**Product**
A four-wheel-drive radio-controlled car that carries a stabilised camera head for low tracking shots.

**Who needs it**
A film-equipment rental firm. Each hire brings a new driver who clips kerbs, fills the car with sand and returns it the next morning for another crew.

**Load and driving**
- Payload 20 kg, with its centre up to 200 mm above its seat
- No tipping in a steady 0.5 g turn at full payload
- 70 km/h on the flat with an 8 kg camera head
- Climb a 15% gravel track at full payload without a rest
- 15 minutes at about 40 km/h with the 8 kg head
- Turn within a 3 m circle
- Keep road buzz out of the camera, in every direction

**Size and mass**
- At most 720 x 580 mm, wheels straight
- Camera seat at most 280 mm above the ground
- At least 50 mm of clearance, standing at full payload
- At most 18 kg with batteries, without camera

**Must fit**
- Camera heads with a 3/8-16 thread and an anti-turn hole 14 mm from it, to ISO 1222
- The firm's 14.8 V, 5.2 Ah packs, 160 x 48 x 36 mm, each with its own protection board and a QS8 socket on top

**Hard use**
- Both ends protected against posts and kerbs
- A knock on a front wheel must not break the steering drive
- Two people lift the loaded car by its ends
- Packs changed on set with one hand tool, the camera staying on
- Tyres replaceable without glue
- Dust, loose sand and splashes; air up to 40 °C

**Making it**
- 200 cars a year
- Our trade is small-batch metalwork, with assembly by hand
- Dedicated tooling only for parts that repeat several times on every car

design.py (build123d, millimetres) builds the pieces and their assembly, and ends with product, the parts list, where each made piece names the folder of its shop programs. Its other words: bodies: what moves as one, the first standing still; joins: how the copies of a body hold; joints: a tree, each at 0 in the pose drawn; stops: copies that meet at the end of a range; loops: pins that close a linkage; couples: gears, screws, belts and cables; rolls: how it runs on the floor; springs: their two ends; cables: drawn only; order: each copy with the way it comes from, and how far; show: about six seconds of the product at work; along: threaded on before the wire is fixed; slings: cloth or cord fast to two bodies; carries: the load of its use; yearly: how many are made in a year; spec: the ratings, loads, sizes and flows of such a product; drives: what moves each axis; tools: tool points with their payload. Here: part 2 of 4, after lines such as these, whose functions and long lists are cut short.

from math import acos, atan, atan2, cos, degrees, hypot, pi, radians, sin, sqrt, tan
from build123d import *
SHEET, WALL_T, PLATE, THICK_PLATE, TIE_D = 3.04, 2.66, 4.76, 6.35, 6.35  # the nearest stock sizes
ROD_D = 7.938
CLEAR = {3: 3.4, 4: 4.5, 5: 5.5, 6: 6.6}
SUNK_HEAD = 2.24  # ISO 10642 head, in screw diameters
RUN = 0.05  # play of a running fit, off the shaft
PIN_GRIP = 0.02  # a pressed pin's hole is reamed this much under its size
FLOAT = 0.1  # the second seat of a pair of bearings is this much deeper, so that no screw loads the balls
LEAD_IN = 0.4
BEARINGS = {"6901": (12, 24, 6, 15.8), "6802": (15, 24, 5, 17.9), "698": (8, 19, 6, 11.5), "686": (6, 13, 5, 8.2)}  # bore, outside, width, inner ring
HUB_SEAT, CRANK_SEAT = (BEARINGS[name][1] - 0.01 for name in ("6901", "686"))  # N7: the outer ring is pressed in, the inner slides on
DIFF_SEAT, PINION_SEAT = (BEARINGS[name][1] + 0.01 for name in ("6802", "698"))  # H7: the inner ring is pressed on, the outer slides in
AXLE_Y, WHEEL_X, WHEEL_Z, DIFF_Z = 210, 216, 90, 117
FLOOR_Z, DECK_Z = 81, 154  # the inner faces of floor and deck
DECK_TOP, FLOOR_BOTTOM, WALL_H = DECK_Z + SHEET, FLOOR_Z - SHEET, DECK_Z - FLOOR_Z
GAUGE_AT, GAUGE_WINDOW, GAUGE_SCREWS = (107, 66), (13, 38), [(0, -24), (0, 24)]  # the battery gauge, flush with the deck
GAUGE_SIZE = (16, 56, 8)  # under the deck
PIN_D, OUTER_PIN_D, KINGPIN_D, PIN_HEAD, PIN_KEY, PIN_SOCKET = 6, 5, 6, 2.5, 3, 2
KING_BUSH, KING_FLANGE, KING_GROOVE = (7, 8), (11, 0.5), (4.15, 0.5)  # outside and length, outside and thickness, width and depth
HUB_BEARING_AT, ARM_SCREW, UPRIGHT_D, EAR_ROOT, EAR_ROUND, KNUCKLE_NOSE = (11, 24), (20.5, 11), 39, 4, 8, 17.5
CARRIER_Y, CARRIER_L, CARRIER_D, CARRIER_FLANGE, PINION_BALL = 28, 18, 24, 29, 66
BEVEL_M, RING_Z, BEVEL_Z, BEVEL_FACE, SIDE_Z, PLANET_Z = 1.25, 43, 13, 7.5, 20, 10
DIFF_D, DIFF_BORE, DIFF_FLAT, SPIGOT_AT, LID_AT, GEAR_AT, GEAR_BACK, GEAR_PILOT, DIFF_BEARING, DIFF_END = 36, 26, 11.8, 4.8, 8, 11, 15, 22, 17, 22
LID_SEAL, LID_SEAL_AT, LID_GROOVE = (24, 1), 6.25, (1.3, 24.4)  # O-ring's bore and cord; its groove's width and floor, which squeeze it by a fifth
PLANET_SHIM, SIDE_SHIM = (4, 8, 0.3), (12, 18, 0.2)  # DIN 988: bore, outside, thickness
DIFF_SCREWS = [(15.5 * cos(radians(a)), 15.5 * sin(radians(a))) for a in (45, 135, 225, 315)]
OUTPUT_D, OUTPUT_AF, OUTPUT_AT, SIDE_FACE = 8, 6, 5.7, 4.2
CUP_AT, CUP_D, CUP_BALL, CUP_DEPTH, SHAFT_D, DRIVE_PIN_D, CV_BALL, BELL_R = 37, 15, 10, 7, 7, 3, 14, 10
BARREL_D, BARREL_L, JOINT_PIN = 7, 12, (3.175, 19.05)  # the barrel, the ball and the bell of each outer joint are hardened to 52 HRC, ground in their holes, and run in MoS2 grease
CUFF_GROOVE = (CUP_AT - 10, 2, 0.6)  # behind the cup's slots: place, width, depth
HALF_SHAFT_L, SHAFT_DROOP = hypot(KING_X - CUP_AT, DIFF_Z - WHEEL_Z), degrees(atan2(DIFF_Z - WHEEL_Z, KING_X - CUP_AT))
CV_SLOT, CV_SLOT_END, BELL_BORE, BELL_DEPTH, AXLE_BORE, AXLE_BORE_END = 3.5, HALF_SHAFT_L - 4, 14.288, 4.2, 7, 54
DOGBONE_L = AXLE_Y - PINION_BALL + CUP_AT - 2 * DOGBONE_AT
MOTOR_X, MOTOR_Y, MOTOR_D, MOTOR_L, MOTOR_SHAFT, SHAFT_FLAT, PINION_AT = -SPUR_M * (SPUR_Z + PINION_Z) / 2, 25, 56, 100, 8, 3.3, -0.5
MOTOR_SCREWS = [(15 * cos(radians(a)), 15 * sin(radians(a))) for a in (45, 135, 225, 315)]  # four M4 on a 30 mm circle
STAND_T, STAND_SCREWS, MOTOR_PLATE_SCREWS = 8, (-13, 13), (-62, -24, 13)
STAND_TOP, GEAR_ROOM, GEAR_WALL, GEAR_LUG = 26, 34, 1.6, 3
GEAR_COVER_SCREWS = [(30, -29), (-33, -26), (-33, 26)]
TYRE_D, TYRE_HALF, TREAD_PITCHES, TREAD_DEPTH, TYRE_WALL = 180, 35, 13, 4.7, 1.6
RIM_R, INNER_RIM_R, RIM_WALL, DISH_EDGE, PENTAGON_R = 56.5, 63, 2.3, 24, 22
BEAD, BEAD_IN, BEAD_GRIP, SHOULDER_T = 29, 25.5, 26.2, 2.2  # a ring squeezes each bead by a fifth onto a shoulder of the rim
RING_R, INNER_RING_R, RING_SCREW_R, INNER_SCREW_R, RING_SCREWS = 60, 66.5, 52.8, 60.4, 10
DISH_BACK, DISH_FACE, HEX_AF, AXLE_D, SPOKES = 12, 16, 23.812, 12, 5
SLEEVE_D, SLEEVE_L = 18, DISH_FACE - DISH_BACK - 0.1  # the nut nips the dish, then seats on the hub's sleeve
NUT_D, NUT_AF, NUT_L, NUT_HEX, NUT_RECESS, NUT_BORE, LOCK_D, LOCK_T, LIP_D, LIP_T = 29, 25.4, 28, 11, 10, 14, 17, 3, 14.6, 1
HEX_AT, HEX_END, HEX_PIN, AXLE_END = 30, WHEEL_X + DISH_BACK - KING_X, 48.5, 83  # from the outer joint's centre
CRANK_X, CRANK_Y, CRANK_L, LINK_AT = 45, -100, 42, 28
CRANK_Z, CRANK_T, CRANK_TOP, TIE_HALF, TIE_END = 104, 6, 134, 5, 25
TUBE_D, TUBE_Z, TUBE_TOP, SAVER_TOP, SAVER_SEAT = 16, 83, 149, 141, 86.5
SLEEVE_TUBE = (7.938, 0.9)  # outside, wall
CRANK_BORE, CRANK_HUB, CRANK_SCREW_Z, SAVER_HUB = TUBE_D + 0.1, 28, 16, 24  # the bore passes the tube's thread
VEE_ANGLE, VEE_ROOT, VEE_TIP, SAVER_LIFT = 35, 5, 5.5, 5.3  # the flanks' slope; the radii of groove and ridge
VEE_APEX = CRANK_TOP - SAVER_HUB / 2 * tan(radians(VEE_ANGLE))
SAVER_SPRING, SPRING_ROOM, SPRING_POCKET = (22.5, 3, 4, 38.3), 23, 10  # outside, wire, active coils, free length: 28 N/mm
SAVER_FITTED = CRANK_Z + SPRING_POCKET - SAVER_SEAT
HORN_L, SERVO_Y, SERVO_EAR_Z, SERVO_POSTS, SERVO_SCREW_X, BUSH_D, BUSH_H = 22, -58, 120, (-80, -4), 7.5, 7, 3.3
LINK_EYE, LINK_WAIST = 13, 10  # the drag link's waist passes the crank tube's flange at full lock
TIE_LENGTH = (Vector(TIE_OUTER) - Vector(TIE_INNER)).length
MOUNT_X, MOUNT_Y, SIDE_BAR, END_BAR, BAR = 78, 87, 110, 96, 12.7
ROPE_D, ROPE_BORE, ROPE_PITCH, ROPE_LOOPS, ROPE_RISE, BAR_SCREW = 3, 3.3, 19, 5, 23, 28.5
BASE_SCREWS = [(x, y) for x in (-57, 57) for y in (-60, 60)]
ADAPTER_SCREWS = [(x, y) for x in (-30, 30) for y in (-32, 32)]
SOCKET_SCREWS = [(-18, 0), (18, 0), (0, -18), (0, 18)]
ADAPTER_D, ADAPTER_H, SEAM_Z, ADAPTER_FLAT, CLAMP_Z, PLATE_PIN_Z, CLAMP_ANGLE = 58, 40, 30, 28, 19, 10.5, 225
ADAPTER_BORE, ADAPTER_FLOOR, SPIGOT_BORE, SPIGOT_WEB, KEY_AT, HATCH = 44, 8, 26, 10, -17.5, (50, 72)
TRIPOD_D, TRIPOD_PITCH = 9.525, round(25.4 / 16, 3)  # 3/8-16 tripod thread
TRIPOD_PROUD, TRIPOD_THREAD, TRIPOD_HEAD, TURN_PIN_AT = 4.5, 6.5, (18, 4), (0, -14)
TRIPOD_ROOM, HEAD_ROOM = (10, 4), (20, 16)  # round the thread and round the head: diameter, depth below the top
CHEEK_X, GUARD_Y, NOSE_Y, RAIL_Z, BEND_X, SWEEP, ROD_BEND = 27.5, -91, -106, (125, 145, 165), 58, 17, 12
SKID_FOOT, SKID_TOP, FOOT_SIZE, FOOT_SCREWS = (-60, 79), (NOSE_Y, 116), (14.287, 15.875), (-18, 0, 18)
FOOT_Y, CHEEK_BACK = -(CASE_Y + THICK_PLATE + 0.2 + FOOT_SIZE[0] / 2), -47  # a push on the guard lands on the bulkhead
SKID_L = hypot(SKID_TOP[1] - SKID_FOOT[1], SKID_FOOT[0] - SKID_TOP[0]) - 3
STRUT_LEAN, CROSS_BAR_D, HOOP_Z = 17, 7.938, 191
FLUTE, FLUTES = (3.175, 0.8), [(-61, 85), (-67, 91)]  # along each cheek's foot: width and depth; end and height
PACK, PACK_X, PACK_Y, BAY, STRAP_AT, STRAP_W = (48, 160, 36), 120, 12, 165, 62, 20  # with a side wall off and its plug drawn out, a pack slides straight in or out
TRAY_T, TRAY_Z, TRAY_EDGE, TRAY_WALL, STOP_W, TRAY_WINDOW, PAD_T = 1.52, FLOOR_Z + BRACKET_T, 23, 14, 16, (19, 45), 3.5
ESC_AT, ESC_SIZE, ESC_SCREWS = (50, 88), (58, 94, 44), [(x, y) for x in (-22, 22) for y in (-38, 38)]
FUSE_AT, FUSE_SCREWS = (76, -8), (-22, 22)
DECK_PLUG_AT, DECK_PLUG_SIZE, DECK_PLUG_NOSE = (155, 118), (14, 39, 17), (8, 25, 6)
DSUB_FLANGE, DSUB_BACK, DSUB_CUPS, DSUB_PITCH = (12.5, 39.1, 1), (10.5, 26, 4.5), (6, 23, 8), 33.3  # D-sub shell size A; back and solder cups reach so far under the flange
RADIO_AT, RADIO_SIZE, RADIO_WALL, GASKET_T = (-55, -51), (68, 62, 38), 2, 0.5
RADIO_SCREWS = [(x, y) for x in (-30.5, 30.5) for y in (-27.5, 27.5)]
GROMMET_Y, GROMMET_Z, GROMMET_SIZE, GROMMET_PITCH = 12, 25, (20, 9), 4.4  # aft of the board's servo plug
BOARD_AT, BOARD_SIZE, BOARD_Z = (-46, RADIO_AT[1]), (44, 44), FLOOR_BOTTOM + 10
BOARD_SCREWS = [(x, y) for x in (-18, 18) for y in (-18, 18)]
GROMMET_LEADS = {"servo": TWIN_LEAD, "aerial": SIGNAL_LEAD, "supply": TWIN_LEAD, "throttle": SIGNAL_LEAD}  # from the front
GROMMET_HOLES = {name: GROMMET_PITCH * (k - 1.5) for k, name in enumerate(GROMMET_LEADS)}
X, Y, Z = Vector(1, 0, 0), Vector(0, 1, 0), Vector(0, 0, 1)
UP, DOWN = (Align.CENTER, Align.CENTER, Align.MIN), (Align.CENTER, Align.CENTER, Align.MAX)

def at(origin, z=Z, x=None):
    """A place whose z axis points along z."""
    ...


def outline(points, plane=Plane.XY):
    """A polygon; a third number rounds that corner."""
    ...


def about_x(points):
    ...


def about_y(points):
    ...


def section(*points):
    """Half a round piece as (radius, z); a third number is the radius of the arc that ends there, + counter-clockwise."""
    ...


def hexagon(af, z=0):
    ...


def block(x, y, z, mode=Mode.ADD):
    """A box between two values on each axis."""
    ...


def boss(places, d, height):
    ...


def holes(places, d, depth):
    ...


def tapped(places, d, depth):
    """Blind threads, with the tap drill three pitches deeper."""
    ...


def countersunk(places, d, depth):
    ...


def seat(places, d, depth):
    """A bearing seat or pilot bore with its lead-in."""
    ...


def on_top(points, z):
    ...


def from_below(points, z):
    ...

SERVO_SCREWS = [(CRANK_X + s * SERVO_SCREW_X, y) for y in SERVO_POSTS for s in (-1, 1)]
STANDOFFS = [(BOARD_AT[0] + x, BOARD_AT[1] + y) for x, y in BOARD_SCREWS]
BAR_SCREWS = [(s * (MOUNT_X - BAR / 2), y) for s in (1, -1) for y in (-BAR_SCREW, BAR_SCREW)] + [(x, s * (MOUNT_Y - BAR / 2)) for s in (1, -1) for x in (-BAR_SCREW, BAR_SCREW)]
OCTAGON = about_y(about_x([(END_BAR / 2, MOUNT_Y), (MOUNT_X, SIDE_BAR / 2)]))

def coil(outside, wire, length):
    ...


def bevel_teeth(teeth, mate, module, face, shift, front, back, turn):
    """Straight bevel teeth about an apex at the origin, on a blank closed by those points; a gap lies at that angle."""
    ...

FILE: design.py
def make_bevel_pinion():
    end, journal, step = PINION_BALL - CUP_DEPTH, (BEARINGS["698"][0] + 0.01) / 2, CARRIER_Y + CARRIER_L  # m5
    shaft = [(6.6, 27.4), (5.2, 27.4), (5.2, CARRIER_Y), (journal, CARRIER_Y), (journal, step), (3.99, step), (3.99, end - LEAD_IN), (3.6, end), (0, end)]
    with BuildPart() as part:
        bevel_teeth(BEVEL_Z, RING_Z, BEVEL_M, BEVEL_FACE, 0.3, [(0, 20)], shaft, 180 / BEVEL_Z)
        block((-4, 4), (SHAFT_FLAT, 4), (end - 10, end), Mode.SUBTRACT)
    return part.part


def flats(d, af, z):
    with BuildSketch(Plane.XY.offset(z)) as sketch:
        Circle(d / 2)
        Rectangle(2 * d, af, mode=Mode.INTERSECT)
    return sketch.sketch


def make_side_gear():
    back = LID_AT - SIDE_SHIM[2] - 0.1
    with BuildPart() as part:
        bevel_teeth(SIDE_Z, PLANET_Z, 1, 3.8, -0.35, [(0, SIDE_FACE)], [(9.2, 6.6), (9.2, back), (5.9, back), (5.9, GEAR_AT), (0, GEAR_AT)], 0)
        extrude(flats(OUTPUT_D, OUTPUT_AF, OUTPUT_AT), GEAR_AT, mode=Mode.SUBTRACT)
        holes([Pos(0, 0, GEAR_AT)], 4.2, GEAR_AT)
    return part.part


def make_planet_gear():
    back = DIFF_FLAT - PLANET_SHIM[2] - 0.1
    with BuildPart() as part:
        bevel_teeth(PLANET_Z, SIDE_Z, 1, 3.8, 0.35, [(0, 6.9)], [(4, 10.5), (4, back), (0, back)], 180 / PLANET_Z)
        holes([Pos(0, 0, 13)], 4 + RUN, 13)
    return part.part


def diff_hub(s):
    """From the shoulder outward to the journal of a 6802 bearing, then back through the bore, O-ring room and side gear's recess."""
    journal = (BEARINGS["6802"][0] + 0.006) / 2  # k5
    return [(r, s * z) for r, z in ((8.75, DIFF_BEARING), (journal, DIFF_BEARING), (journal, DIFF_END - LEAD_IN), (7.1, DIFF_END), (OUTPUT_D / 2, DIFF_END),
                                    (OUTPUT_D / 2, GEAR_AT + 2), (5.25, GEAR_AT + 2), (5.25, GEAR_AT + 0.1), (6, GEAR_AT + 0.1), (6, LID_AT))]


def make_differential_case():
    r, bore, step = DIFF_D / 2, DIFF_BORE / 2, SPIGOT_AT - 0.2
    with BuildPart() as part:
        revolve(section((bore + LEAD_IN, LID_AT), (r, LID_AT), (r, -11), (r - 1, -12), (8.75, -12), *diff_hub(-1), (DIFF_FLAT - 1, -LID_AT), (DIFF_FLAT - 1, step), (bore, step), (bore, LID_AT - LEAD_IN)))
        with BuildSketch(Plane.XY.offset(step)) as room:  # with a flat behind each planet's shim
            Circle(bore - 0.1)
            Rectangle(2 * DIFF_FLAT, 2 * DIFF_FLAT, mode=Mode.INTERSECT)
            fillet(room.vertices(), 4)
        extrude(amount=-step - LID_AT, mode=Mode.SUBTRACT)
        tapped(on_top(DIFF_SCREWS, LID_AT), 3, 10)
        holes([at(way * r, way) for way in (X, Y, -X, -Y)], 4 - PIN_GRIP, r)
    return part.part


def make_differential_lid():
    r, pilot, spigot, floor = DIFF_D / 2, GEAR_PILOT / 2 - 0.015, (DIFF_BORE - RUN) / 2, LID_GROOVE[1] / 2
    low, high = (LID_SEAL_AT + s * LID_GROOVE[0] / 2 for s in (-1, 1))
    with BuildPart() as part:
        revolve(section((10.8, SPIGOT_AT), (spigot - 0.3, SPIGOT_AT), (spigot, SPIGOT_AT + 0.3), (spigot, low), (floor, low), (floor, high), (spigot, high), (spigot, LID_AT), (r, LID_AT), (r, GEAR_AT),
                        (pilot, GEAR_AT), (pilot, GEAR_BACK - LEAD_IN), (pilot - LEAD_IN, GEAR_BACK), (8.75, GEAR_BACK), *diff_hub(1), (10.8, LID_AT)))
        holes(on_top(DIFF_SCREWS, GEAR_AT), 3.2, GEAR_AT - LID_AT)
    return part.part


# ================================================================ Shafts
def cup_end(ball, bore):
    """The slotted cup round a ball at that height, from the outside over the mouth to that bore."""
    r = CUP_BALL / 2 + 0.05
    return [(CUP_D / 2, ball), (6.6, ball + 6), (r + 0.7, ball + 6), (r, ball + 5.3), (r, ball - CUP_DEPTH), (bore, ball - CUP_DEPTH)]


def cup_slots(ball):
    block((-CUP_D, CUP_D), (-DRIVE_PIN_D / 2 - 0.05, DRIVE_PIN_D / 2 + 0.05), (ball - 5, ball + 6), Mode.SUBTRACT)


def cuff_groove(r):
    z, width, depth = CUFF_GROOVE
    return [(r, z), (r - depth, z), (r - depth, z + width), (r, z + width)]


def make_drive_cup():
    r = (OUTPUT_D - RUN) / 2
    with BuildPart() as part:
        revolve(section((0, OUTPUT_AT), (r, OUTPUT_AT), (r, DIFF_END + 0.2), (CUP_D / 2, DIFF_END + 0.2), *cuff_groove(CUP_D / 2), *cup_end(CUP_AT, 0)))
        for s in (-1, 1):
            block((-r, r), (s * (OUTPUT_AF - RUN) / 2, s * OUTPUT_D), (0, GEAR_AT + 0.05), Mode.SUBTRACT)
        tapped([at((0, 0, OUTPUT_AT), -Z)], 4, 8)
        cup_slots(CUP_AT)
    return part.part


CUP_SCREW_Y, CUP_HUB = CARRIER_Y + CARRIER_L + 6.5, 18.6


def make_pinion_cup():
    start = CARRIER_Y + CARRIER_L
    with BuildPart() as part:
        revolve(section((4, start), (5.2, start), (5.2, start + 0.6), (CUP_HUB / 2, start + 0.6), (CUP_HUB / 2, start + 12), (CUP_D / 2, start + 14), *cup_end(PINION_BALL, 4)))
        holes([at((0, CUP_HUB / 2, CUP_SCREW_Y), Y)], 5, CUP_HUB / 2)
        cup_slots(PINION_BALL)
    return part.part


def ball_end(d, z, s):
    """From the shaft over a ball at z to its flat end, which lies toward s."""
    r, neck = d / 2, SHAFT_D / 2
    points = [(neck, z - s * sqrt(r * r - neck * neck)), (0.6 * r, z + s * 0.8 * r), (0, z + s * 0.8 * r)][::s]
    k = 1 if s > 0 else 2
    return [*points[:k], (*points[k], r), *points[k + 1:]]


def balled_shaft(length, far_ball):
    with BuildPart() as part:
        revolve(section(*ball_end(CUP_BALL, 0, -1), *ball_end(far_ball, length, 1)))
    return part.part


def make_dogbone():
    with BuildPart() as part:
        add(balled_shaft(DOGBONE_L, CUP_BALL))
        holes([at((CUP_BALL, 0, z), X) for z in (0, DOGBONE_L)], DRIVE_PIN_D - PIN_GRIP, 2 * CUP_BALL)
    return part.part


def make_half_shaft():
    with BuildPart() as part:
        add(balled_shaft(HALF_SHAFT_L, CV_BALL))
        holes([at((CV_BALL, 0, 0), X)], DRIVE_PIN_D - PIN_GRIP, 2 * CV_BALL)
        holes([at((CV_BALL, 0, HALF_SHAFT_L), X)], BARREL_D, 2 * CV_BALL)
        with BuildSketch(Plane.XZ):
            with Locations((0, CV_SLOT_END + CV_BALL / 2)):
                SlotCenterToCenter(CV_BALL, CV_SLOT, rotation=90)
        extrude(amount=CV_BALL, both=True, mode=Mode.SUBTRACT)
    return part.part


def make_joint_barrel():
    with BuildPart() as part:
        Cylinder((BARREL_D - RUN) / 2, BARREL_L)
        chamfer(part.edges().filter_by(GeomType.CIRCLE), LEAD_IN)
        holes([at((BARREL_D, 0, 0), X)], JOINT_PIN[0] + 0.03, 2 * BARREL_D)
    return part.part


def make_stub_axle():
    r, bore, mouth, neck, point = AXLE_D / 2, BELL_BORE / 2, 3.5, 7.25, tan(radians(31))
    with BuildPart() as part:
        revolve(section((0, BELL_DEPTH + bore * point), (bore, BELL_DEPTH), (bore, 0.8 - mouth), (bore + 0.8, -mouth), (sqrt(BELL_R ** 2 - mouth ** 2), -mouth), (neck, sqrt(BELL_R ** 2 - neck ** 2), BELL_R),
                        (neck, HUB_BEARING_AT[0]), (r, HUB_BEARING_AT[0]), (r, AXLE_END - 1), (r - 1, AXLE_END), (AXLE_BORE / 2, AXLE_END), (AXLE_BORE / 2, AXLE_BORE_END + AXLE_BORE / 2 * point), (0, AXLE_BORE_END)))
        holes([at((0, 2 * BELL_R, 0), Y, Z)], JOINT_PIN[0] - PIN_GRIP, 4 * BELL_R)
        holes([at((AXLE_D, 0, HEX_PIN), X)], 4 - PIN_GRIP, 2 * AXLE_D)
    return part.part


def make_bearing_spacer():
    return coil(15, 1.45, HUB_BEARING_AT[1] - HUB_BEARING_AT[0] - BEARINGS["6901"][2])


def make_hex_hub():
    top = HEX_END + SLEEVE_L
    with BuildPart() as part:
        extrude(hexagon(HEX_AF, HEX_AT + 1), HEX_END - HEX_AT - 1)
        boss([Pos(0, 0, HEX_AT)], 15.5, 1)
        boss([Pos(0, 0, HEX_END)], SLEEVE_D, SLEEVE_L)
        chamfer(part.edges().group_by(Axis.Z)[-1], LEAD_IN)
        holes([Pos(0, 0, top)], AXLE_D + 0.03, top)
        block((-HEX_AF, HEX_AF), (-2.05, 2.05), (HEX_PIN - 2.1, top), Mode.SUBTRACT)
    return part.part


def stand(half, top, reach, screws, play=0):
    """A plate that carries a bearing of the centre differential; top lists its upper corners."""
    _, outside, width, _ = BEARINGS["6802"]
    foot = FLOOR_Z - DIFF_Z
    extrude(outline([(-half, foot), (reach, foot), *top]), STAND_T, dir=Z)
    seat([at((0, 0, 0), -Z)], DIFF_SEAT, width + play)
    holes([Pos(0, 0, STAND_T)], outside - 4, STAND_T)
    tapped([at((-x, foot, STAND_T / 2), -Y) for x in screws], 4, 10.5)


def make_bearing_stand():
    with BuildPart() as part:
        stand(20, about_y([(20, STAND_TOP, 12)]), 20, STAND_SCREWS, 3 * FLOAT)  # the floor's holes set its place
    return part.part


def make_motor_plate():
    half, reach = GEAR_ROOM + 2, MOTOR_D / 2 - MOTOR_X
    with BuildPart() as part:
        stand(half, [(reach, 14, 14), (30, half, 15), (-half, half, GEAR_ROOM)], reach, MOTOR_PLATE_SCREWS)
        holes([Pos(-MOTOR_X, 0, STAND_T)], 18, STAND_T)  # takes the motor's pilot
        countersunk(from_below([(x - MOTOR_X, y) for x, y in MOTOR_SCREWS], 0), 4, STAND_T)
        holes(from_below([(-x, y) for x, y in GEAR_COVER_SCREWS], 0), 3, STAND_T)
    return part.part


def make_gear_cover():
    """It shuts the greased spur gears and the centre differential in, from the motor plate to the bearing stand"""
    tube, length = DIFF_D / 2 + 1, 2 * DIFF_BEARING - 0.3

    def funnel(x, wide, narrow, straight, end, wall, mode):
        bend = straight + wall * tan(radians(22.5))
        profile = section((0, 0), (wide + wall, 0), (wide + wall, bend), (narrow + wall, bend + wide - narrow), (narrow + wall, end), (0, end))
        revolve(Pos(x, 0, 0) * profile, Axis((x, 0, 0), Z), mode=mode)

    with BuildPart() as part:
        with BuildSketch():
            for x, y in GEAR_COVER_SCREWS:
                SlotCenterPoint((0.8 * x, 0.8 * y), (x, y), 8)
        extrude(amount=GEAR_LUG)
        for wall, mode in ((GEAR_WALL, Mode.ADD), (0, Mode.SUBTRACT)):
            funnel(0, GEAR_ROOM, tube, 11, length, wall, mode)
            funnel(MOTOR_X, 13.5, 4, 14, 24 + wall, wall, mode)
        holes(on_top(GEAR_COVER_SCREWS, GEAR_LUG), CLEAR[3], GEAR_LUG)
    return part.part


# ================================================================ Wheel
def crown(depth, half):
    """The arc across the tread that lies so deep under it, from the inner side to the outer."""
    radius = TYRE_D / 2 - depth
    r = sqrt(radius ** 2 - half ** 2)
    return (r, -half), (r, half, radius)


def tyre_room():
    inner, outer = crown(TREAD_DEPTH + TYRE_WALL, 27.1)
    return section((0, -BEAD_IN), (INNER_RING_R, -BEAD_IN), (INNER_RING_R + 3, -31), (76.3, -30.5, 43), (*inner, 4.4), outer, (76.3, 30.5, 4.4), (RING_R + 3, 31, 43), (RING_R, BEAD_IN), (0, BEAD_IN))


def tread_pitch():
    """One pitch of blocks: a diamond in four, a triangle to each side of it, and two pairs of notched shoulder lugs."""
    r, step, far = TYRE_D / 2, 360 / TREAD_PITCHES, 20
    slanted = lambda points: [((p - q) / 2, (p + q) / 2) for p, q in points]
    blocks = [(0, slanted([(5, 5), (5, -1), (far, -1), (far, far), (-1, far), (-1, 5)])), (0, slanted([(5, -5), (5, -far), (far, -far), (far, -5)])),
              (step / 2, about_y([(0, 4), (15, 19), (15, 21.5)]))]
    blocks += [(s * step / 4, about_y([(2, 26.5), (3, 24.4), (7.5, 24.4), (7.5, TYRE_HALF + 1), (2.7, TYRE_HALF + 1), (2.7, 31)])) for s in (-1, 1)]
    with BuildPart() as part:
        for angle, points in blocks:
            face = Plane.YZ.offset(r - 20)
            for s in (-1, 1):
                extrude(Rot(0, 0, angle) * outline([(s * u, s * v) for u, v in points], face), 21, dir=X.rotate(Axis.Z, angle))
        revolve(section((71, -32.2), (78, -TYRE_HALF), *crown(0, TYRE_HALF), (78, TYRE_HALF), (71, 32.2)), mode=Mode.INTERSECT)
    return part.part


def tyre_carcass():
    inner, outer = crown(TREAD_DEPTH, 27.5)
    return section((INNER_RIM_R, -BEAD), (INNER_RING_R + 0.3, -BEAD), (INNER_RING_R + 0.8, -32.5), (76.7, -32, 45), (*inner, 6), outer, (76.7, 32, 6), (RING_R + 0.8, 32.5, 45), (RING_R + 0.3, BEAD),
                   (RIM_R, BEAD), (RIM_R, 0), (INNER_RIM_R, 0))


def make_tyre():
    blocks = tread_pitch()
    with BuildPart() as part:
        revolve(tyre_carcass())
        with PolarLocations(0, TREAD_PITCHES):
            add(blocks)
        revolve(tyre_room(), mode=Mode.SUBTRACT)
    return part.part


SHOULDER_R, INNER_SHOULDER_R, BARREL_END = RING_R - 0.3, INNER_RING_R - 0.5, BEAD_GRIP - SHOULDER_T


def make_tyre_insert():
    with BuildPart() as part:
        revolve(section((INNER_RIM_R, -BARREL_END), *crown(TREAD_DEPTH + TYRE_WALL, BARREL_END), (SHOULDER_R + 0.15, BARREL_END)))
    return part.part


def round_ring(r):
    return list(PolarLocations(r, RING_SCREWS, 180 / RING_SCREWS))


def dish_rib(start, end, depth):
    """A rib on the dish's back, between two points (x, y, z of its root)."""
    along = Vector(end[0] - start[0], end[1] - start[1])
    loft([outline(about_y([(0.7, -depth), (0.9, 0)]), Plane(point, x_dir=Z.cross(along), z_dir=along)) for point in (start, end)], ruled=True)


def make_rim():
    window, hub, bore = about_x([(29, 0, 6), (36, 13.5, 4), (46, 16.5, 3), (50.5, 0, 35)]), DISH_BACK - 10, SLEEVE_D / 2 + 0.15
    back = [(bore, DISH_BACK), (13, DISH_BACK), (13, hub), (16.2, hub), (16.5, DISH_FACE - 3, 1), (PENTAGON_R, DISH_FACE - 2.5), (26, DISH_FACE - 0.2),
            (RING_R - RIM_WALL, DISH_EDGE - 1.7, 1.5), (INNER_RIM_R + 0.3 - RIM_WALL, -BEAD)]
    outside = [(INNER_RIM_R - 0.05, -BEAD), (INNER_RIM_R, -BEAD_GRIP), (INNER_SHOULDER_R, -BEAD_GRIP), (INNER_SHOULDER_R - 0.05, -BARREL_END), (INNER_RIM_R, -BARREL_END),
               (SHOULDER_R, BEAD_GRIP), (RIM_R, BEAD_GRIP), (RIM_R - 0.05, BEAD)]
    face = [(53.2, BEAD), (53, DISH_EDGE, 1), (16.5, DISH_FACE + 1), (bore, DISH_FACE + 1)]
    bosses, inner_bosses = [Pos(0, 0, BEAD) * p for p in round_ring(RING_SCREW_R)], [Pos(0, 0, -BEAD) * p * Rot(180, 0, 0) for p in round_ring(INNER_SCREW_R)]
    with BuildPart() as part:
        with Locations(*inner_bosses):
            Cone(2.95, 2.45, BEAD + DISH_EDGE - 1, align=DOWN)
        revolve(section((0, -BEAD), *outside, (0, BEAD)), mode=Mode.INTERSECT)
        revolve(outline(back + outside + face, Plane.XZ))
        boss([Pos(0, 0, hub)], 28, DISH_BACK - hub)
        extrude(hexagon(HEX_AF + 0.3, hub), DISH_BACK - hub, taper=0.6, mode=Mode.SUBTRACT)  # 24 mm wheel hex
        revolve(section((25.8, DISH_FACE - 5.5), (27.2, DISH_FACE - 5.5), (27.4, DISH_FACE + 1), (25.6, DISH_FACE + 1)))
        for k in range(SPOKES):
            extrude(Rot(0, 0, 360 * k / SPOKES) * outline(window), BEAD - 1, dir=Z, mode=Mode.SUBTRACT)
            on_spoke = lambda x, y, z, turn=0: Vector(x, y, z).rotate(Axis.Z, 360 * (k + 0.5) / SPOKES + turn)
            rib = lambda start, end, depth, turn=0: dish_rib(tuple(on_spoke(*start, turn)), tuple(on_spoke(*end, turn)), depth)
            rib((15.5, 0, DISH_FACE - 1.5), (58.8, 0, DISH_EDGE - 0.5), 9)
            rib((15.5, 0, DISH_FACE - 1.5), (26.5, 0, DISH_FACE + 1), 6, 180 / SPOKES)
            for s in (-1, 1):
                rib((25.5, s * 7, DISH_FACE + 1), (57.8, -s * 11, DISH_EDGE - 0.5), 5.5)
        with BuildSketch(Plane.XY.offset(DISH_FACE)):
            RegularPolygon(PENTAGON_R, SPOKES)
        extrude(amount=3, taper=-2, mode=Mode.SUBTRACT)
        with Locations(*bosses):
            Cone(2.55, 2.4, 6.5, align=DOWN)
        holes(bosses + inner_bosses, 1.8, 6)
    return part.part


RING_T, RING_SEAT, RING_LAND, RING_EDGE = 3.5, 1.5, 3.5, 0.8


def bead_ring(r, screws):
    bore, places = screws - RING_LAND, [Pos(0, 0, RING_T) * p for p in round_ring(screws)]
    with BuildPart() as part:
        revolve(section((bore, 0), (r, 0), (r - 0.05, RING_T - RING_EDGE), (r - RING_EDGE, RING_T), (bore + LEAD_IN, RING_T), (bore + 0.05, RING_T - LEAD_IN)))
        holes(places, 2.4, RING_T)
        holes(places, 4.6, RING_T - RING_SEAT)
    return part.part


def make_bead_ring():
    return bead_ring(RING_R, RING_SCREW_R)


def make_inner_bead_ring():
    return bead_ring(INNER_RING_R, INNER_SCREW_R)


def make_wheel_nut():
    """Its lip is rolled over a nylon locking ring."""
    r, lip, floor = NUT_D / 2, NUT_L - LIP_T, NUT_L - LIP_T - LOCK_T
    with BuildPart() as part:
        revolve(section((AXLE_D / 2, NUT_RECESS), (NUT_BORE / 2, NUT_RECESS), (NUT_BORE / 2, 0), (r - 0.5, 0), (r, 0.5), (r, NUT_L - 1), (r - 1.5, NUT_L),
                        (LIP_D / 2, NUT_L), (LIP_D / 2, lip), (LOCK_D / 2, lip), (LOCK_D / 2, floor), (AXLE_D / 2, floor)))
        with BuildSketch(Plane.XY.offset(NUT_L - NUT_HEX)):
            Circle(r + 1)
            RegularPolygon(NUT_AF / 2, 6, major_radius=False, mode=Mode.SUBTRACT)
        extrude(amount=NUT_HEX, mode=Mode.SUBTRACT)
    return part.part


# ================================================================ Steering
def make_steering_post():
    top = WALL_H - 0.2  # the deck's screw clamps spacer, inner rings and sleeve on its shoulder
    with BuildPart() as part:
        revolve(section((0, 0), (5.5, 0), (5.5, 1), (4, 1), (4, TUBE_Z - FLOOR_Z), (3, TUBE_Z - FLOOR_Z), (3, top - 0.3), (2.7, top), (0, top)))
        tapped([at((0, 0, 0), -Z), Pos(0, 0, top)], 4, 10.5)
    return part.part


def make_post_spacer():
    return coil(8.2, 1.05, DECK_Z - TUBE_TOP)


def make_post_sleeve():
    return coil(*SLEEVE_TUBE, TUBE_TOP - TUBE_Z - 2 * BEARINGS["686"][2])


def make_crank_tube():
    width = BEARINGS["686"][2]
    r, top, flange = TUBE_D / 2, TUBE_TOP - TUBE_Z, SAVER_TOP - TUBE_Z
    with BuildPart() as part:
        revolve(section((5.5, 0), (r - 0.6, 0), (r, 0.6), (r, flange), (9.5, flange), (9.5, top), (5.5, top)))
        seat([at((0, 0, 0), -Z)], CRANK_SEAT, width)
        seat([Pos(0, 0, top)], CRANK_SEAT, width + FLOAT)
    return part.part


def vee(apex, r):
    """The saver's vee across x, from its apex at that height, which is rounded by r."""
    rise = CRANK_HUB * tan(radians(VEE_ANGLE))
    return outline([(0, apex, r), (CRANK_HUB, apex + rise), (-CRANK_HUB, apex + rise)], Plane.YZ)

def lever(hub, length):
    with BuildSketch() as sketch:
        Circle(hub / 2)
        add(outline(about_x([(0, 9), (length + 6, 5.5, 5)])))
        fillet([v for v in sketch.vertices() if 5 < v.X < hub / 2 and v.Y], 5)
    return sketch.sketch


def make_steering_crank():
    top = CRANK_TOP - CRANK_Z
    with BuildPart() as part:
        extrude(lever(CRANK_HUB, CRANK_L), CRANK_T, dir=Z)
        boss([Pos()], CRANK_HUB, top)
        extrude(vee(VEE_APEX - CRANK_Z, VEE_ROOT), CRANK_HUB, both=True, mode=Mode.SUBTRACT)
        holes([Pos(0, 0, top)], CRANK_BORE, top)
        holes([at((0, 0, 0), -Z)], SPRING_ROOM, SPRING_POCKET)
        holes(on_top([(LINK_AT, 0), (CRANK_L, 0)], CRANK_T), 4, CRANK_T)
        holes([at((0, CRANK_HUB / 2, CRANK_SCREW_Z), Y)], 4, CRANK_HUB / 2)  # the right crank is locked to its tube here
    return part.part


def make_saver_arm():
    apex = VEE_APEX - SAVER_TOP
    with BuildPart() as part:
        boss([Pos(0, 0, apex)], SAVER_HUB, -apex)
        extrude(vee(apex, VEE_TIP), SAVER_HUB, both=True, mode=Mode.INTERSECT)
        extrude(Rot(0, 0, 90) * lever(SAVER_HUB, HORN_L), CRANK_T, dir=-Z)
        holes([Pos()], CRANK_BORE, -apex)
        holes([Pos(0, HORN_L, 0)], 4, CRANK_T)
    return part.part


def make_saver_nut():
    """Knurled and threadlocked; it stands at its softest setting, and its rim is the saver's stop."""
    room, floor, rim = SPRING_ROOM / 2, SAVER_SEAT - TUBE_Z, CRANK_Z - SAVER_LIFT - TUBE_Z
    with BuildPart() as part:
        revolve(section((TUBE_D / 2, 0), (12.5, 0), (13, 0.5), (13, rim), (room, rim), (room, floor), (TUBE_D / 2, floor)))
    return part.part


def make_saver_spring():
    return coil(*SAVER_SPRING[:2], SAVER_FITTED)


def make_drag_link():
    length = SERVO_Y - CRANK_Y
    eyes = [(-length / 2, 0), (length / 2, 0)]
    with BuildPart() as part:
        with BuildSketch() as plan:
            Rectangle(length, LINK_WAIST)
            with Locations(*eyes):
                Circle(LINK_EYE / 2)
            fillet([v for v in plan.vertices() if abs(v.Y) > 1], 5)
        extrude(amount=SHEET)
        holes(on_top(eyes, SHEET), BUSH_D, SHEET)
    return part.part


def make_link_bush():
    r = (BUSH_D - RUN) / 2
    with BuildPart() as part:
        revolve(section((2.1, 0), (r - 0.3, 0), (r, 0.3), (r, BUSH_H), (4.7, BUSH_H), (4.7, BUSH_H + 1), (2.1, BUSH_H + 1)))
    return part.part


TIE_START = 14


def link_rod(between_balls):
    r, length, thread = TIE_D / 2, between_balls - 2 * TIE_START, 18
    with BuildPart() as part:
        revolve(section((0, 0), (2.4, 0), (3, 0.6), (3, thread), (r, thread + 0.3), (r, length - thread - 0.3), (3, length - thread), (3, length - 0.6), (2.4, length), (0, length)))
    return part.part


def make_tie_rod():
    """A turnbuckle: its outer thread is left-handed, and a pin in the cross hole sets the toe"""
    with BuildPart() as part:
        add(link_rod(TIE_LENGTH))
        holes([at((TIE_D, 0, TIE_LENGTH / 2 - TIE_START), X)], 2, 2 * TIE_D)
    return part.part


def make_centre_link():
    return link_rod(2 * CRANK_X)


def make_servo_post():
    height = SERVO_EAR_Z - FLOOR_Z
    screws = [(s * SERVO_SCREW_X, 0) for s in (-1, 1)]
    with BuildPart() as part:
        Box(25.4, 9.525, height, align=UP)
        tapped(on_top(screws, height) + from_below(screws, 0), 4, 10.5)
    return part.part


# ================================================================ Rope mount and adapter
ROPE_HOLES, ROPE_OUT = [ROPE_PITCH * (k - (ROPE_LOOPS - 1) / 2) for k in range(ROPE_LOOPS)], BAR / 2 + 2


def rope_bar(length):
    with BuildPart() as part:
        Box(BAR, length, BAR)
        seat([at((s * BAR / 2, y, 0), s * X) for s in (-1, 1) for y in ROPE_HOLES], ROPE_BORE, BAR / 2)
        tapped(from_below([(0, y) for y in ROPE_HOLES], -BAR / 2), 4, 8)  # a set screw locks each pass of the rope, from the face that lies on the plate
        holes(on_top([(0, -BAR_SCREW), (0, BAR_SCREW)], BAR / 2), 4, BAR)
    return part.part


def make_side_rope_bar():
    return rope_bar(SIDE_BAR)


def make_end_rope_bar():
    return rope_bar(END_BAR)


def make_wire_rope():
    out = ROPE_OUT
    with BuildPart() as part:
        with BuildLine():
            for y in ROPE_HOLES:
                Line((-out, y, 0), (out, y, 0))
                ThreePointArc((out, y, 0), (out + ROPE_RISE / 2, y, ROPE_RISE / 2), (out, y, ROPE_RISE))
                Line((out, y, ROPE_RISE), (-out, y, ROPE_RISE))
                if y < ROPE_HOLES[-1]:
                    ThreePointArc((-out, y, ROPE_RISE), (-out - hypot(ROPE_RISE, ROPE_PITCH) / 2, y + ROPE_PITCH / 2, ROPE_RISE / 2), (-out, y + ROPE_PITCH, 0))
        with BuildSketch(Plane((-out, ROPE_HOLES[0], 0), z_dir=X)):
            Circle(ROPE_D / 2)
        sweep()
    return part.part


def make_mount_base():
    with BuildPart() as part:
        extrude(outline(OCTAGON), PLATE, dir=Z)
        extrude(outline(about_y(about_x([(*HATCH, 10)]))), PLATE, dir=Z, mode=Mode.SUBTRACT)
        holes(on_top(BASE_SCREWS, PLATE), CLEAR[4], PLATE)
        countersunk(from_below(BAR_SCREWS, 0), 4, PLATE)
    return part.part


def make_gimbal_plate():
    rows = [p for s in (-1, 1) for k in range(-3, 4) for p in ((s * 61, 12.5 * k), (12 * k, s * 64))]
    triples = [p for s in (-1, 1) for k in (-8.5, 0, 8.5) for p in ((s * 41, k), (k, s * 43))]
    with BuildPart() as part:
        extrude(outline(OCTAGON), PLATE, dir=Z)
        holes(on_top(rows + triples + ADAPTER_SCREWS, PLATE), 4, PLATE)
        holes(on_top(BASE_SCREWS, PLATE), CLEAR[4], PLATE)  # a key reaches the base screws through these
        holes([Pos(0, 0, PLATE)], TRIPOD_D, PLATE)
        countersunk(on_top(BAR_SCREWS, PLATE), 4, PLATE)
    return part.part


def make_adapter_flange():
    with BuildPart() as part:
        extrude(outline(about_y(about_x([(37, 39, 7)]))), PLATE, dir=Z)
        holes(on_top(ADAPTER_SCREWS, PLATE), CLEAR[4], PLATE)
        holes([Pos(0, 0, PLATE)], 20, PLATE)
        countersunk(from_below(SOCKET_SCREWS, 0), 4, PLATE)
    return part.part


def make_adapter_socket():
    r, bore = ADAPTER_D / 2, ADAPTER_BORE / 2
    with BuildPart() as part:
        revolve(section((SPIGOT_BORE / 2, 0), (r, 0), (r, SEAM_Z - 0.5), (r - 0.5, SEAM_Z), (bore + 0.5, SEAM_Z), (bore, SEAM_Z - 0.5), (bore, ADAPTER_FLOOR), (SPIGOT_BORE / 2, ADAPTER_FLOOR)))
        holes([Rot(0, 0, -CLAMP_ANGLE) * place for place in on_top(SOCKET_SCREWS, ADAPTER_FLOOR)], 4, ADAPTER_FLOOR)
        holes([Pos(KEY_AT, 0, ADAPTER_FLOOR)], 4 - PIN_GRIP, ADAPTER_FLOOR)
        block((ADAPTER_FLAT, r), (-r, r), (0, SEAM_Z), Mode.SUBTRACT)
        holes([at((ADAPTER_FLAT, 0, CLAMP_Z), X)], CLEAR[6], 8)
        holes([at((ADAPTER_FLAT, 0, PLATE_PIN_Z), X)], 3 - PIN_GRIP, 8)
    return part.part


TURN_PIN = Rot(0, 0, -CLAMP_ANGLE) * Pos(*TURN_PIN_AT, ADAPTER_H)  # a set screw, wound up 4 mm into the gimbal's base, and flush while none is fitted


def make_adapter_spigot():
    """It is screwed under the gimbal and dropped over the socket's key; the clamp screw draws it against the socket's wall."""
    r, fit, foot = ADAPTER_D / 2, (ADAPTER_BORE - RUN) / 2, ADAPTER_FLOOR + 0.5
    with BuildPart() as part:
        revolve(section((0, foot), (fit - 1, foot), (fit, foot + 1), (fit, SEAM_Z), (r - 0.5, SEAM_Z), (r, SEAM_Z + 0.5), (r, ADAPTER_H - 0.5), (r - 0.5, ADAPTER_H), (0, ADAPTER_H)))
        for d, below_top in ((SPIGOT_BORE, HEAD_ROOM[1]), (HEAD_ROOM[0], SPIGOT_WEB), (TRIPOD_D, 0)):
            holes([at((0, 0, 0), -Z)], d, ADAPTER_H - below_top)
        holes([Pos(0, 0, ADAPTER_H)], *TRIPOD_ROOM)
        tapped([TURN_PIN], 5, 11.5)
        seat([at((KEY_AT, 0, foot), -Z)], 4.1, 7)
        holes([at((r, 0, CLAMP_Z), X)], 6, r)
    return part.part


def make_clamp_plate():
    with BuildPart() as part:
        extrude(outline(about_y([(6.5, 1 - CLAMP_Z, 1.5), (6.5, SEAM_Z - CLAMP_Z - 0.5, 1.5)])), SHEET, dir=Z)
        holes([Pos(0, 0, SHEET)], CLEAR[6], SHEET)
        holes([Pos(0, PLATE_PIN_Z - CLAMP_Z, SHEET)], 3.2, SHEET)
    return part.part


# ================================================================ Guard
def swept_back(x, z):
    return (x, GUARD_Y + max(abs(x) - BEND_X, 0) * tan(radians(SWEEP)), z)


ROD_START, WING_TOP, WING_FOOT = CHEEK_X + 1, 111, 93
WING_PATH = [swept_back(x, z) for x, z in ((ROD_START, RAIL_Z[2]), (BEND_X, RAIL_Z[2]), (WING_TOP, RAIL_Z[2]), (WING_FOOT, RAIL_Z[0]), (BEND_X, RAIL_Z[0]), (ROD_START, RAIL_Z[0]))]
WING_LEAN = degrees(atan2((WING_TOP - WING_FOOT) / cos(radians(SWEEP)), RAIL_Z[2] - RAIL_Z[0]))
RAIL_REACH = ((WING_TOP + WING_FOOT) / 2 - BEND_X) / cos(radians(SWEEP))  # from its bend to the wing's end
RAIL_PATH = [Vector(ROD_START - BEND_X, 0).rotate(Axis.Z, -SWEEP), Vector(), X * RAIL_REACH]
HOOP_PATH = about_y([(55.5, 0, 1), (38, 0, HOOP_Z - RAIL_Z[2])])
STRUT_H = RAIL_Z[1] - RAIL_Z[0] - ROD_D


def bent_rod(path):
    with BuildPart() as part:
        with BuildLine():
            FilletPolyline(*path, radius=ROD_BEND)
        with BuildSketch(Plane(path[0], z_dir=Vector(path[1]) - Vector(path[0]))):
            Circle(ROD_D / 2)
        sweep()
    return part.part


def make_left_wing():
    return bent_rod(WING_PATH)


def make_right_wing():
    with BuildPart() as part:
        add(make_left_wing())
        mirror(about=Plane.YZ, mode=Mode.REPLACE)
    return part.part


def wing_rail(side):
    """Mitred to the wing's leaning end; side is 1 on the left and -1 on the right."""
    with BuildPart() as part:
        add(bent_rod(RAIL_PATH))
        with Locations(Pos(RAIL_REACH, 0, 0) * Rot(0, side * WING_LEAN, 0)):
            Box(ROD_D, 20, 20, mode=Mode.SUBTRACT)
    return part.part


def make_left_rail():
    return wing_rail(1)


def make_right_rail():
    return wing_rail(-1)


def make_hoop():
    with BuildPart() as part:
        add(bent_rod(HOOP_PATH))
        block((-70, 70), (-ROD_D, ROD_D), (-ROD_D, ROD_D / 2), Mode.SUBTRACT)
    return part.part


def make_wing_strut():
    with BuildPart() as part:
        Cylinder(ROD_D / 2, 2 * STRUT_H)
        Box(30, 30, STRUT_H, rotation=(0, -STRUT_LEAN, 0), mode=Mode.INTERSECT)
    return part.part


def make_cheek():
    back, scallop = GUARD_Y + 7, 12
    edge = [(CHEEK_BACK, 79), SKID_FOOT, SKID_TOP, (NOSE_Y, 157, 8), (-100, 171, 6), (GUARD_Y, 177, 4), (back, 170, 4), (back, 111, 8), (-76, 97, 6), (CHEEK_BACK, 97, 2)]
    with BuildPart() as part:
        extrude(outline(edge), THICK_PLATE, dir=Z)
        holes(on_top([(GUARD_Y, z) for z in RAIL_Z], THICK_PLATE), round(ROD_D), THICK_PLATE)
        holes(on_top([(back + scallop - 2, (a + b) / 2) for a, b in zip(RAIL_Z, RAIL_Z[1:])], THICK_PLATE), 2 * scallop, THICK_PLATE)
        for floor in (0, THICK_PLATE - FLUTE[1]):  # on both faces, as left and right are one piece
            with BuildSketch(Plane.XY.offset(floor)):
                for end, z in FLUTES:
                    SlotCenterPoint((CHEEK_BACK, z), (end, z), FLUTE[0])
            extrude(amount=FLUTE[1], mode=Mode.SUBTRACT)
    return part.part


def make_skid():
    with BuildPart() as part:
        block((-CHEEK_X, CHEEK_X), (0, SKID_L), (0, SHEET))
        with BuildSketch(Plane.XY.offset(SHEET)):
            with Locations((0, SKID_L / 2)):
                with GridLocations(10.5, 1, 5, 1):
                    SlotOverall(SKID_L - 10, 5.5, rotation=90)
        extrude(amount=-1.2, mode=Mode.SUBTRACT)  # flutes with flat floors
    return part.part


def make_badge_plate():
    with BuildPart() as part:
        block((-CHEEK_X, CHEEK_X), (-11.5, 11.5), (0, PLATE - 1))
        with BuildSketch():
            Ellipse(23, 9)
        extrude(amount=PLATE)
    return part.part


def make_cross_bar():
    with BuildPart() as part:
        Cylinder(CROSS_BAR_D / 2, 2 * CHEEK_X)
    return part.part


def make_lamp_socket():
    return coil(11, 1.3, 5)


def make_guard_foot():
    depth, height = FOOT_SIZE
    with BuildPart() as part:
        Box(2 * CHEEK_X, depth, height, align=UP)
        for s in (-1, 1):
            block((s * (CHEEK_X - 3), s * CHEEK_X), (CHEEK_BACK - FOOT_Y, depth), (0, height), Mode.SUBTRACT)  # room for the hinge pin's head
        holes(on_top([(x, 0) for x in FOOT_SCREWS], height), 4, height)
    return part.part


# ================================================================ Radio box
def radio_outline(inset=0):
    return outline(about_y(about_x([(RADIO_SIZE[0] / 2 - inset, RADIO_SIZE[1] / 2 - inset, 3.5 - inset)])))


def radio_rim():
    """The walls, with a screw post in each corner."""
    with BuildSketch() as sketch:
        add(radio_outline())
        add(radio_outline(RADIO_WALL), mode=Mode.SUBTRACT)
        with Locations(*RADIO_SCREWS):
            Circle(3.3)
    return sketch.sketch


def cable_notch(lip, z):
    """A U round the grommet's holes, open toward the box's rim along x, and wider all round by lip."""
    (width, height), rim = GROMMET_SIZE, RADIO_SIZE[2] - GROMMET_Z
    return outline(about_x([(-height / 2 - lip, width / 2 + lip, 3 + lip), (rim, width / 2 + lip)]), Plane.XY.offset(z))


GROMMET = at((RADIO_SIZE[0] / 2, GROMMET_Y, GROMMET_Z), X, Z)


def make_radio_box():
    height = RADIO_SIZE[2]
    posts = [(x - RADIO_AT[0], y - RADIO_AT[1]) for x, y in STANDOFFS]  # the board's screws hold the box down by these
    with BuildPart() as part:
        extrude(radio_outline(), RADIO_WALL, dir=Z)
        extrude(radio_rim(), height, dir=Z)
        boss(on_top(posts, 0), 7.6, BOARD_Z - FLOOR_Z)
        holes(on_top(posts, BOARD_Z - FLOOR_Z), 4.5, BOARD_Z - FLOOR_Z)
        holes(on_top(RADIO_SCREWS, height), 2.3, 9)
        extrude(GROMMET * cable_notch(0, 0), RADIO_WALL, dir=-X, mode=Mode.SUBTRACT)
    return part.part


def make_gasket():
    with BuildPart() as part:
        extrude(radio_rim(), GASKET_T, dir=Z)
        holes(on_top(RADIO_SCREWS, GASKET_T), 3, GASKET_T)
    return part.part


def make_radio_lid():
    with BuildPart() as part:
        extrude(radio_outline(), RADIO_WALL, dir=Z)
        holes(on_top(RADIO_SCREWS, RADIO_WALL), 3.2, RADIO_WALL)
    return part.part


def make_power_board():
    """Varnished against damp, but for its plugs."""
    with BuildPart() as part:
        extrude(outline(about_y(about_x([(BOARD_SIZE[0] / 2, BOARD_SIZE[1] / 2)]))), 1.6, dir=Z)
        holes(on_top(BOARD_SCREWS, 1.6), 3.2, 1.6)
    return part.part


# ================================================================ Bought parts
def shank(d, length):
    return [(0, -length), (0.38 * d, -length), (d / 2, 0.12 * d - length)]


def button_screw(d, length):
    r, h = {3: 2.85, 4: 3.8, 5: 4.75, 6: 5.25}[d], 0.55 * d
    with BuildPart() as part:
        revolve(section(*shank(d, length), (d / 2, 0), (r, 0), (r, 0.15 * h), (0.4 * d, h, 1.15 * d), (0, h)))
        extrude(hexagon(0.62 * d, h), -0.6 * h, mode=Mode.SUBTRACT)
    return part.part


def cap_screw(d, length):
    r = 0.85 * d
    with BuildPart() as part:
        revolve(section(*shank(d, length), (d / 2, 0), (r, 0), (r, 0.9 * d), (0.9 * r, d), (0, d)))
        extrude(hexagon(0.8 * d, d), -0.55 * d, mode=Mode.SUBTRACT)
    return part.part


def sunk_screw(d, length):
    with BuildPart() as part:
        revolve(section(*shank(d, length), (d / 2, (1 - SUNK_HEAD) * d / 2), (SUNK_HEAD * d / 2, 0), (0, 0)))
        extrude(hexagon(0.62 * d), -0.44 * d, mode=Mode.SUBTRACT)
    return part.part


def set_screw(d, length):
    with BuildPart() as part:
        revolve(section(*shank(d, length), (d / 2, 0), (0, 0)))
        extrude(hexagon(d / 2), -0.39 * d, mode=Mode.SUBTRACT)
    return part.part


def stud(d, length):
    with BuildPart() as part:
        revolve(section(*shank(d, length), (d / 2, 0), (0, 0)))
    return part.part


def tapping_screw(d, length):
    r, h = 0.95 * d, 0.82 * d
    with BuildPart() as part:
        revolve(section((0, -length), (0.1 * d, -length), (d / 2, 0.8 * d - length), (d / 2, 0), (r, 0), (r, d / 2), (0.63 * d, h), (0, h)))
        with PolarLocations(0, 2, 0, 180):
            with Locations((0, 0, h)):
                Box(d, 0.5, 2, mode=Mode.SUBTRACT)
    return part.part


def make_tripod_screw():
    """Captive in the spigot, and wound back into its thread while no gimbal is fitted"""
    r, neck, seat_at, (head, height) = TRIPOD_D / 2, -TRIPOD_THREAD, -SPIGOT_WEB - TRIPOD_PROUD, TRIPOD_HEAD
    with BuildPart() as part:
        revolve(section((0, 0), (r - 0.8, 0), (r, -0.8), (r, neck), (3.5, neck), (3.5, seat_at), (head / 2, seat_at), (head / 2, seat_at - height), (0, seat_at - height)))
        extrude(hexagon(4.8, seat_at - height), 3, mode=Mode.SUBTRACT)
    return part.part


def nut(d, af, height, collar=0):
    with BuildPart() as part:
        extrude(hexagon(af), height)
        if collar:
            boss([Pos()], 0.9 * af, collar)
        holes([at((0, 0, 0), -Z)], d, max(height, collar))
    return part.part


def clinch_nut():
    with BuildPart() as part:
        revolve(section((2, -0.9), (2.7, -0.9), (2.7, 0), (3.95, 0), (3.95, 2), (2, 2)))
    return part.part


def dowel(d, length):
    with BuildPart() as part:
        Cylinder(d / 2, length, align=UP)
        chamfer(part.edges().filter_by(GeomType.CIRCLE), d / 10)
    return part.part


def shim(bore, outside, thickness):
    return coil(outside, (outside - bore - RUN) / 2, thickness)


def make_kingpin_bush():
    (outside, length), (flange, thickness) = KING_BUSH, KING_FLANGE
    r = (outside + PIN_GRIP) / 2
    with BuildPart() as part:
        revolve(section((KINGPIN_D / 2, 0), (flange / 2, 0), (flange / 2, thickness), (r, thickness), (r, length), (KINGPIN_D / 2, length)))
    return part.part


def o_ring(bore, cord):
    with BuildPart() as part:
        Torus((bore + cord) / 2, cord / 2)
    return part.part


def inner_ring(name):
    bore, _, width, ring = BEARINGS[name]
    return coil(ring, (ring - bore) / 2, width)


def outer_ring(name):
    _, outside, width, ring = BEARINGS[name]
    r, shield, race = outside / 2, ring / 2 + 0.1, outside / 2 - 1.1
    with BuildPart() as part:
        revolve(section((shield, 0.3), (race, 0.3), (race, 0), (r, 0), (r, width), (race, width), (race, width - 0.3), (shield, width - 0.3)))
    return part.part


def rod_end(head, thick, ball, barrel, reach, thread, depth):
    """The housing, with its shank along +x."""
    with BuildPart() as part:
        Cylinder(head / 2, thick)
        block((0, head), (-0.33 * head, 0.33 * head), (-thick / 2, thick / 2))
        with Locations(at((0.8 * head, 0, 0), X)):
            Cylinder(barrel / 2, reach - 0.8 * head, align=UP)
        Sphere(ball / 2 + 0.03, mode=Mode.SUBTRACT)
        with Locations(Pos(), Rot(180, 0, 0)):
            Cone(0.2 * ball, 0.54 * ball, thick / 2, align=UP, mode=Mode.SUBTRACT)
        holes([at((reach, 0, 0), X)], thread, depth)
    return part.part


def rod_end_ball(d, half):
    neck, rise = 3.1, sqrt(d * d / 4 - 3.1 ** 2)
    with BuildPart() as part:
        revolve(section((2, -half), (neck, -half), (neck, -rise), (neck, rise, d / 2), (neck, half), (2, half)))
    return part.part


def bellows(start, ribs, wall):
    """A boot from those points outside and inside, through ribs given as (radius, z), to its cuff on the shaft."""
    outside = [p for r, z in ribs for p in ((r - 1, z - 1.6), (r, z))]
    end, cuff = ribs[-1][1], 0.94 * SHAFT_D / 2  # stretched on
    with BuildPart() as part:
        revolve(section(*start[0], *outside, (SHAFT_D / 2 + wall, end + 2), (SHAFT_D / 2 + wall, end + 5), (cuff, end + 5), (cuff, end + 1),
                        *[(r - 1 - wall, z - 1) for r, z in reversed(ribs[1:])], *start[1]))
    return part.part


CUFF_R = CUP_D / 2 + 1


def make_boot_cuff():
    """The inner boot's end, stretched over the cup and its slots, with a bead in the groove"""
    start, grip = CUFF_GROOVE[0] - 2, 0.96 * CUP_D / 2
    inside = [(grip, start), *cuff_groove(grip), (grip, CUP_AT), (6.7, CUP_AT + 4)]
    with BuildPart() as part:
        revolve(section((CUFF_R, start), (CUFF_R, CUP_AT), (7.5, CUP_AT + 4, CUFF_R), *reversed(inside)))
    return part.part


def make_inner_boot():
    r = CUFF_R + 0.03
    return bellows(([(9.5, 1), (9.2, 8)], [(8, 8), (8, sqrt(r * r - 64)), (sqrt(r * r - 1), 1, -r)]), [(9.6, z) for z in (11, 15, 19, 23, 27)], 1)


def make_outer_boot():
    return bellows(([(11.2, -1), (9.6, 6, 11.25)], [(5.3, 7.8), (9.4, -1, -9.45)]), [(10.6 - 0.95 * k, 10 + 4 * k) for k in range(5)], 1)


def make_motor_stator():
    with BuildPart() as part:
        Cylinder(MOTOR_D / 2, MOTOR_L, align=DOWN)
        boss([Pos()], 17.9, 2)
        holes([Pos(0, 0, 2)], MOTOR_SHAFT + 0.1, MOTOR_L - 4)
        holes([Pos(0, 0, -12)], 28.6, MOTOR_L - 26)
        holes(on_top(MOTOR_SCREWS, 0), 4, 10)
        for z in range(20, MOTOR_L - 15, 8):
            revolve(section((MOTOR_D / 2 - 1.5, -z), (MOTOR_D / 2, -z), (MOTOR_D / 2, -z - 3), (MOTOR_D / 2 - 1.5, -z - 3)), mode=Mode.SUBTRACT)
    return part.part


def make_motor_rotor():
    tip = MOTOR_Y - PINION_AT
    with BuildPart() as part:
        boss([Pos(0, 0, 6.1 - MOTOR_L)], MOTOR_SHAFT, MOTOR_L - 6.1 + tip)
        boss([Pos(0, 0, 14.1 - MOTOR_L)], 28, MOTOR_L - 26.2)
        block((-4, 4), (SHAFT_FLAT, 4), (tip - 18, tip), Mode.SUBTRACT)
    return part.part


def make_servo_case():
    ears = [(x - CRANK_X, y - SERVO_Y) for x, y in SERVO_SCREWS]
    with BuildPart() as part:
        block((-15, 15), (-17, 49), (FLOOR_Z + 0.5 - SERVO_EAR_Z, 12))
        fillet(part.edges().filter_by(Axis.Z), 2)
        block((-13, 13), (ears[0][1] - 4.5, ears[-1][1] + 4.5), (0, 3))
        boss([Pos(0, 0, 12)], 22, 2.8)
        holes(on_top(ears, 3), CLEAR[4], 3)
        holes([Pos(0, 0, 14.8)], 8.05, 12)
    return part.part


def make_servo_output():
    top = SAVER_TOP - SERVO_EAR_Z
    with BuildPart() as part:
        extrude(outline(about_x([(-8, 8, 7), (HORN_L + 6, 5.5, 5)]), Plane.XY.offset(top)), 6, dir=-Z)
        boss([Pos(0, 0, 3)], 8, top - 3)
        holes([Pos(HORN_L, 0, top)], 4, 6)
    return part.part


def make_speed_controller():
    w, length, h = ESC_SIZE
    with BuildPart() as part:
        Box(w, length, h - 10, align=UP)
        fillet(part.edges().filter_by(Axis.Z), 4)
        with Locations((0, 0, h - 10)):
            with GridLocations(5, 1, 11, 1):
                Box(2, 50, 4, align=UP)
            with Locations((0, 0, 4)):
                Box(45, 45, 6, align=UP)
        holes([Pos(0, 0, h)], 42, 4)
        boss([Pos(0, 0, h - 4)], 18, 4)
        holes(from_below(ESC_SCREWS, 0), 4, 11)
    return part.part


def make_fuse_holder():
    with BuildPart() as part:
        Box(20, 60, 20, align=UP)
        chamfer(part.edges().group_by(Axis.Z)[-1], 2)
        holes(from_below([(0, y) for y in FUSE_SCREWS], 0), 4, 11)
    return part.part


def cased(size, r):
    with BuildPart() as part:
        Box(*size, align=UP)
        fillet(part.edges().filter_by(Axis.Y), r)
    return part.part


def plug(size, nose):
    with BuildPart() as part:
        add(cased(size, 1.5))
        Box(*nose, align=DOWN)
    return part.part


def socketed(size, r, y, nose):
    with BuildPart() as part:
        add(cased(size, r))
        with Locations((0, y, size[2])):
            Box(*nose, align=DOWN, mode=Mode.SUBTRACT)
    return part.part


def make_pack_pad():
    """On an end stop's face, which looks along -y; the pack squeezes it by a third."""
    with BuildPart() as part:
        block((-STOP_W / 2, STOP_W / 2), (-PAD_T, 0), (2 * TRAY_T, TRAY_WALL))
    return part.part


def make_strap():
    top, side = TRAY_T + PACK[2], PACK[0] / 2
    loop = lambda t: outline([(side + t, -t, 0.9 + t), (side + t, top + t, 3 + t), (-side - t, top + t, 3 + t), (-side - t, TRAY_WALL + 3 + t), (-side - TRAY_T - t, TRAY_WALL + t),
                              (-side - TRAY_T - t, -t, 2 * TRAY_T + t)], Plane.XZ)
    with BuildPart() as part:
        extrude(loop(1.5), STRAP_W / 2, both=True)
        extrude(loop(0), STRAP_W / 2, both=True, mode=Mode.SUBTRACT)
    return part.part


def make_grommet():
    """Each lead is pressed through a slit into a hole of its own, which is moulded 0.3 smaller; the grommet slides down into its notch, and the lid shuts it in."""
    lip = 1.5
    with BuildPart() as part:
        extrude(cable_notch(0, 0), RADIO_WALL, dir=-Z)
        for z in (0, -RADIO_WALL - lip):
            extrude(cable_notch(lip, z), lip, dir=Z)
        for name, d in GROMMET_LEADS.items():
            holes([Pos(0, -GROMMET_HOLES[name], lip)], d, RADIO_WALL + 2 * lip)
    return part.part


def make_deck_socket():
    """About its flange's underside, with the solder cups below."""
    width, length, depth = DECK_PLUG_NOSE
    with BuildPart() as part:
        Box(*DSUB_FLANGE, align=UP)
        Box(*DSUB_BACK, align=DOWN)
        Box(*DSUB_CUPS, align=DOWN)
        with Locations((0, 0, DSUB_FLANGE[2])):
            Box(width + 1.4, length + 1.4, depth, align=UP)
            Box(width, length, depth, align=UP, mode=Mode.SUBTRACT)
        holes(on_top([(0, s * DSUB_PITCH / 2) for s in (-1, 1)], DSUB_FLANGE[2]), 3.1, DSUB_FLANGE[2])
    return part.part


def make_battery_gauge():
    """About the deck's underside."""
    with BuildPart() as part:
        Box(*GAUGE_SIZE, align=DOWN)
        Box(*GAUGE_WINDOW, SHEET, align=UP)
        holes(on_top(GAUGE_SCREWS, 0), 3, 6)
    return part.part
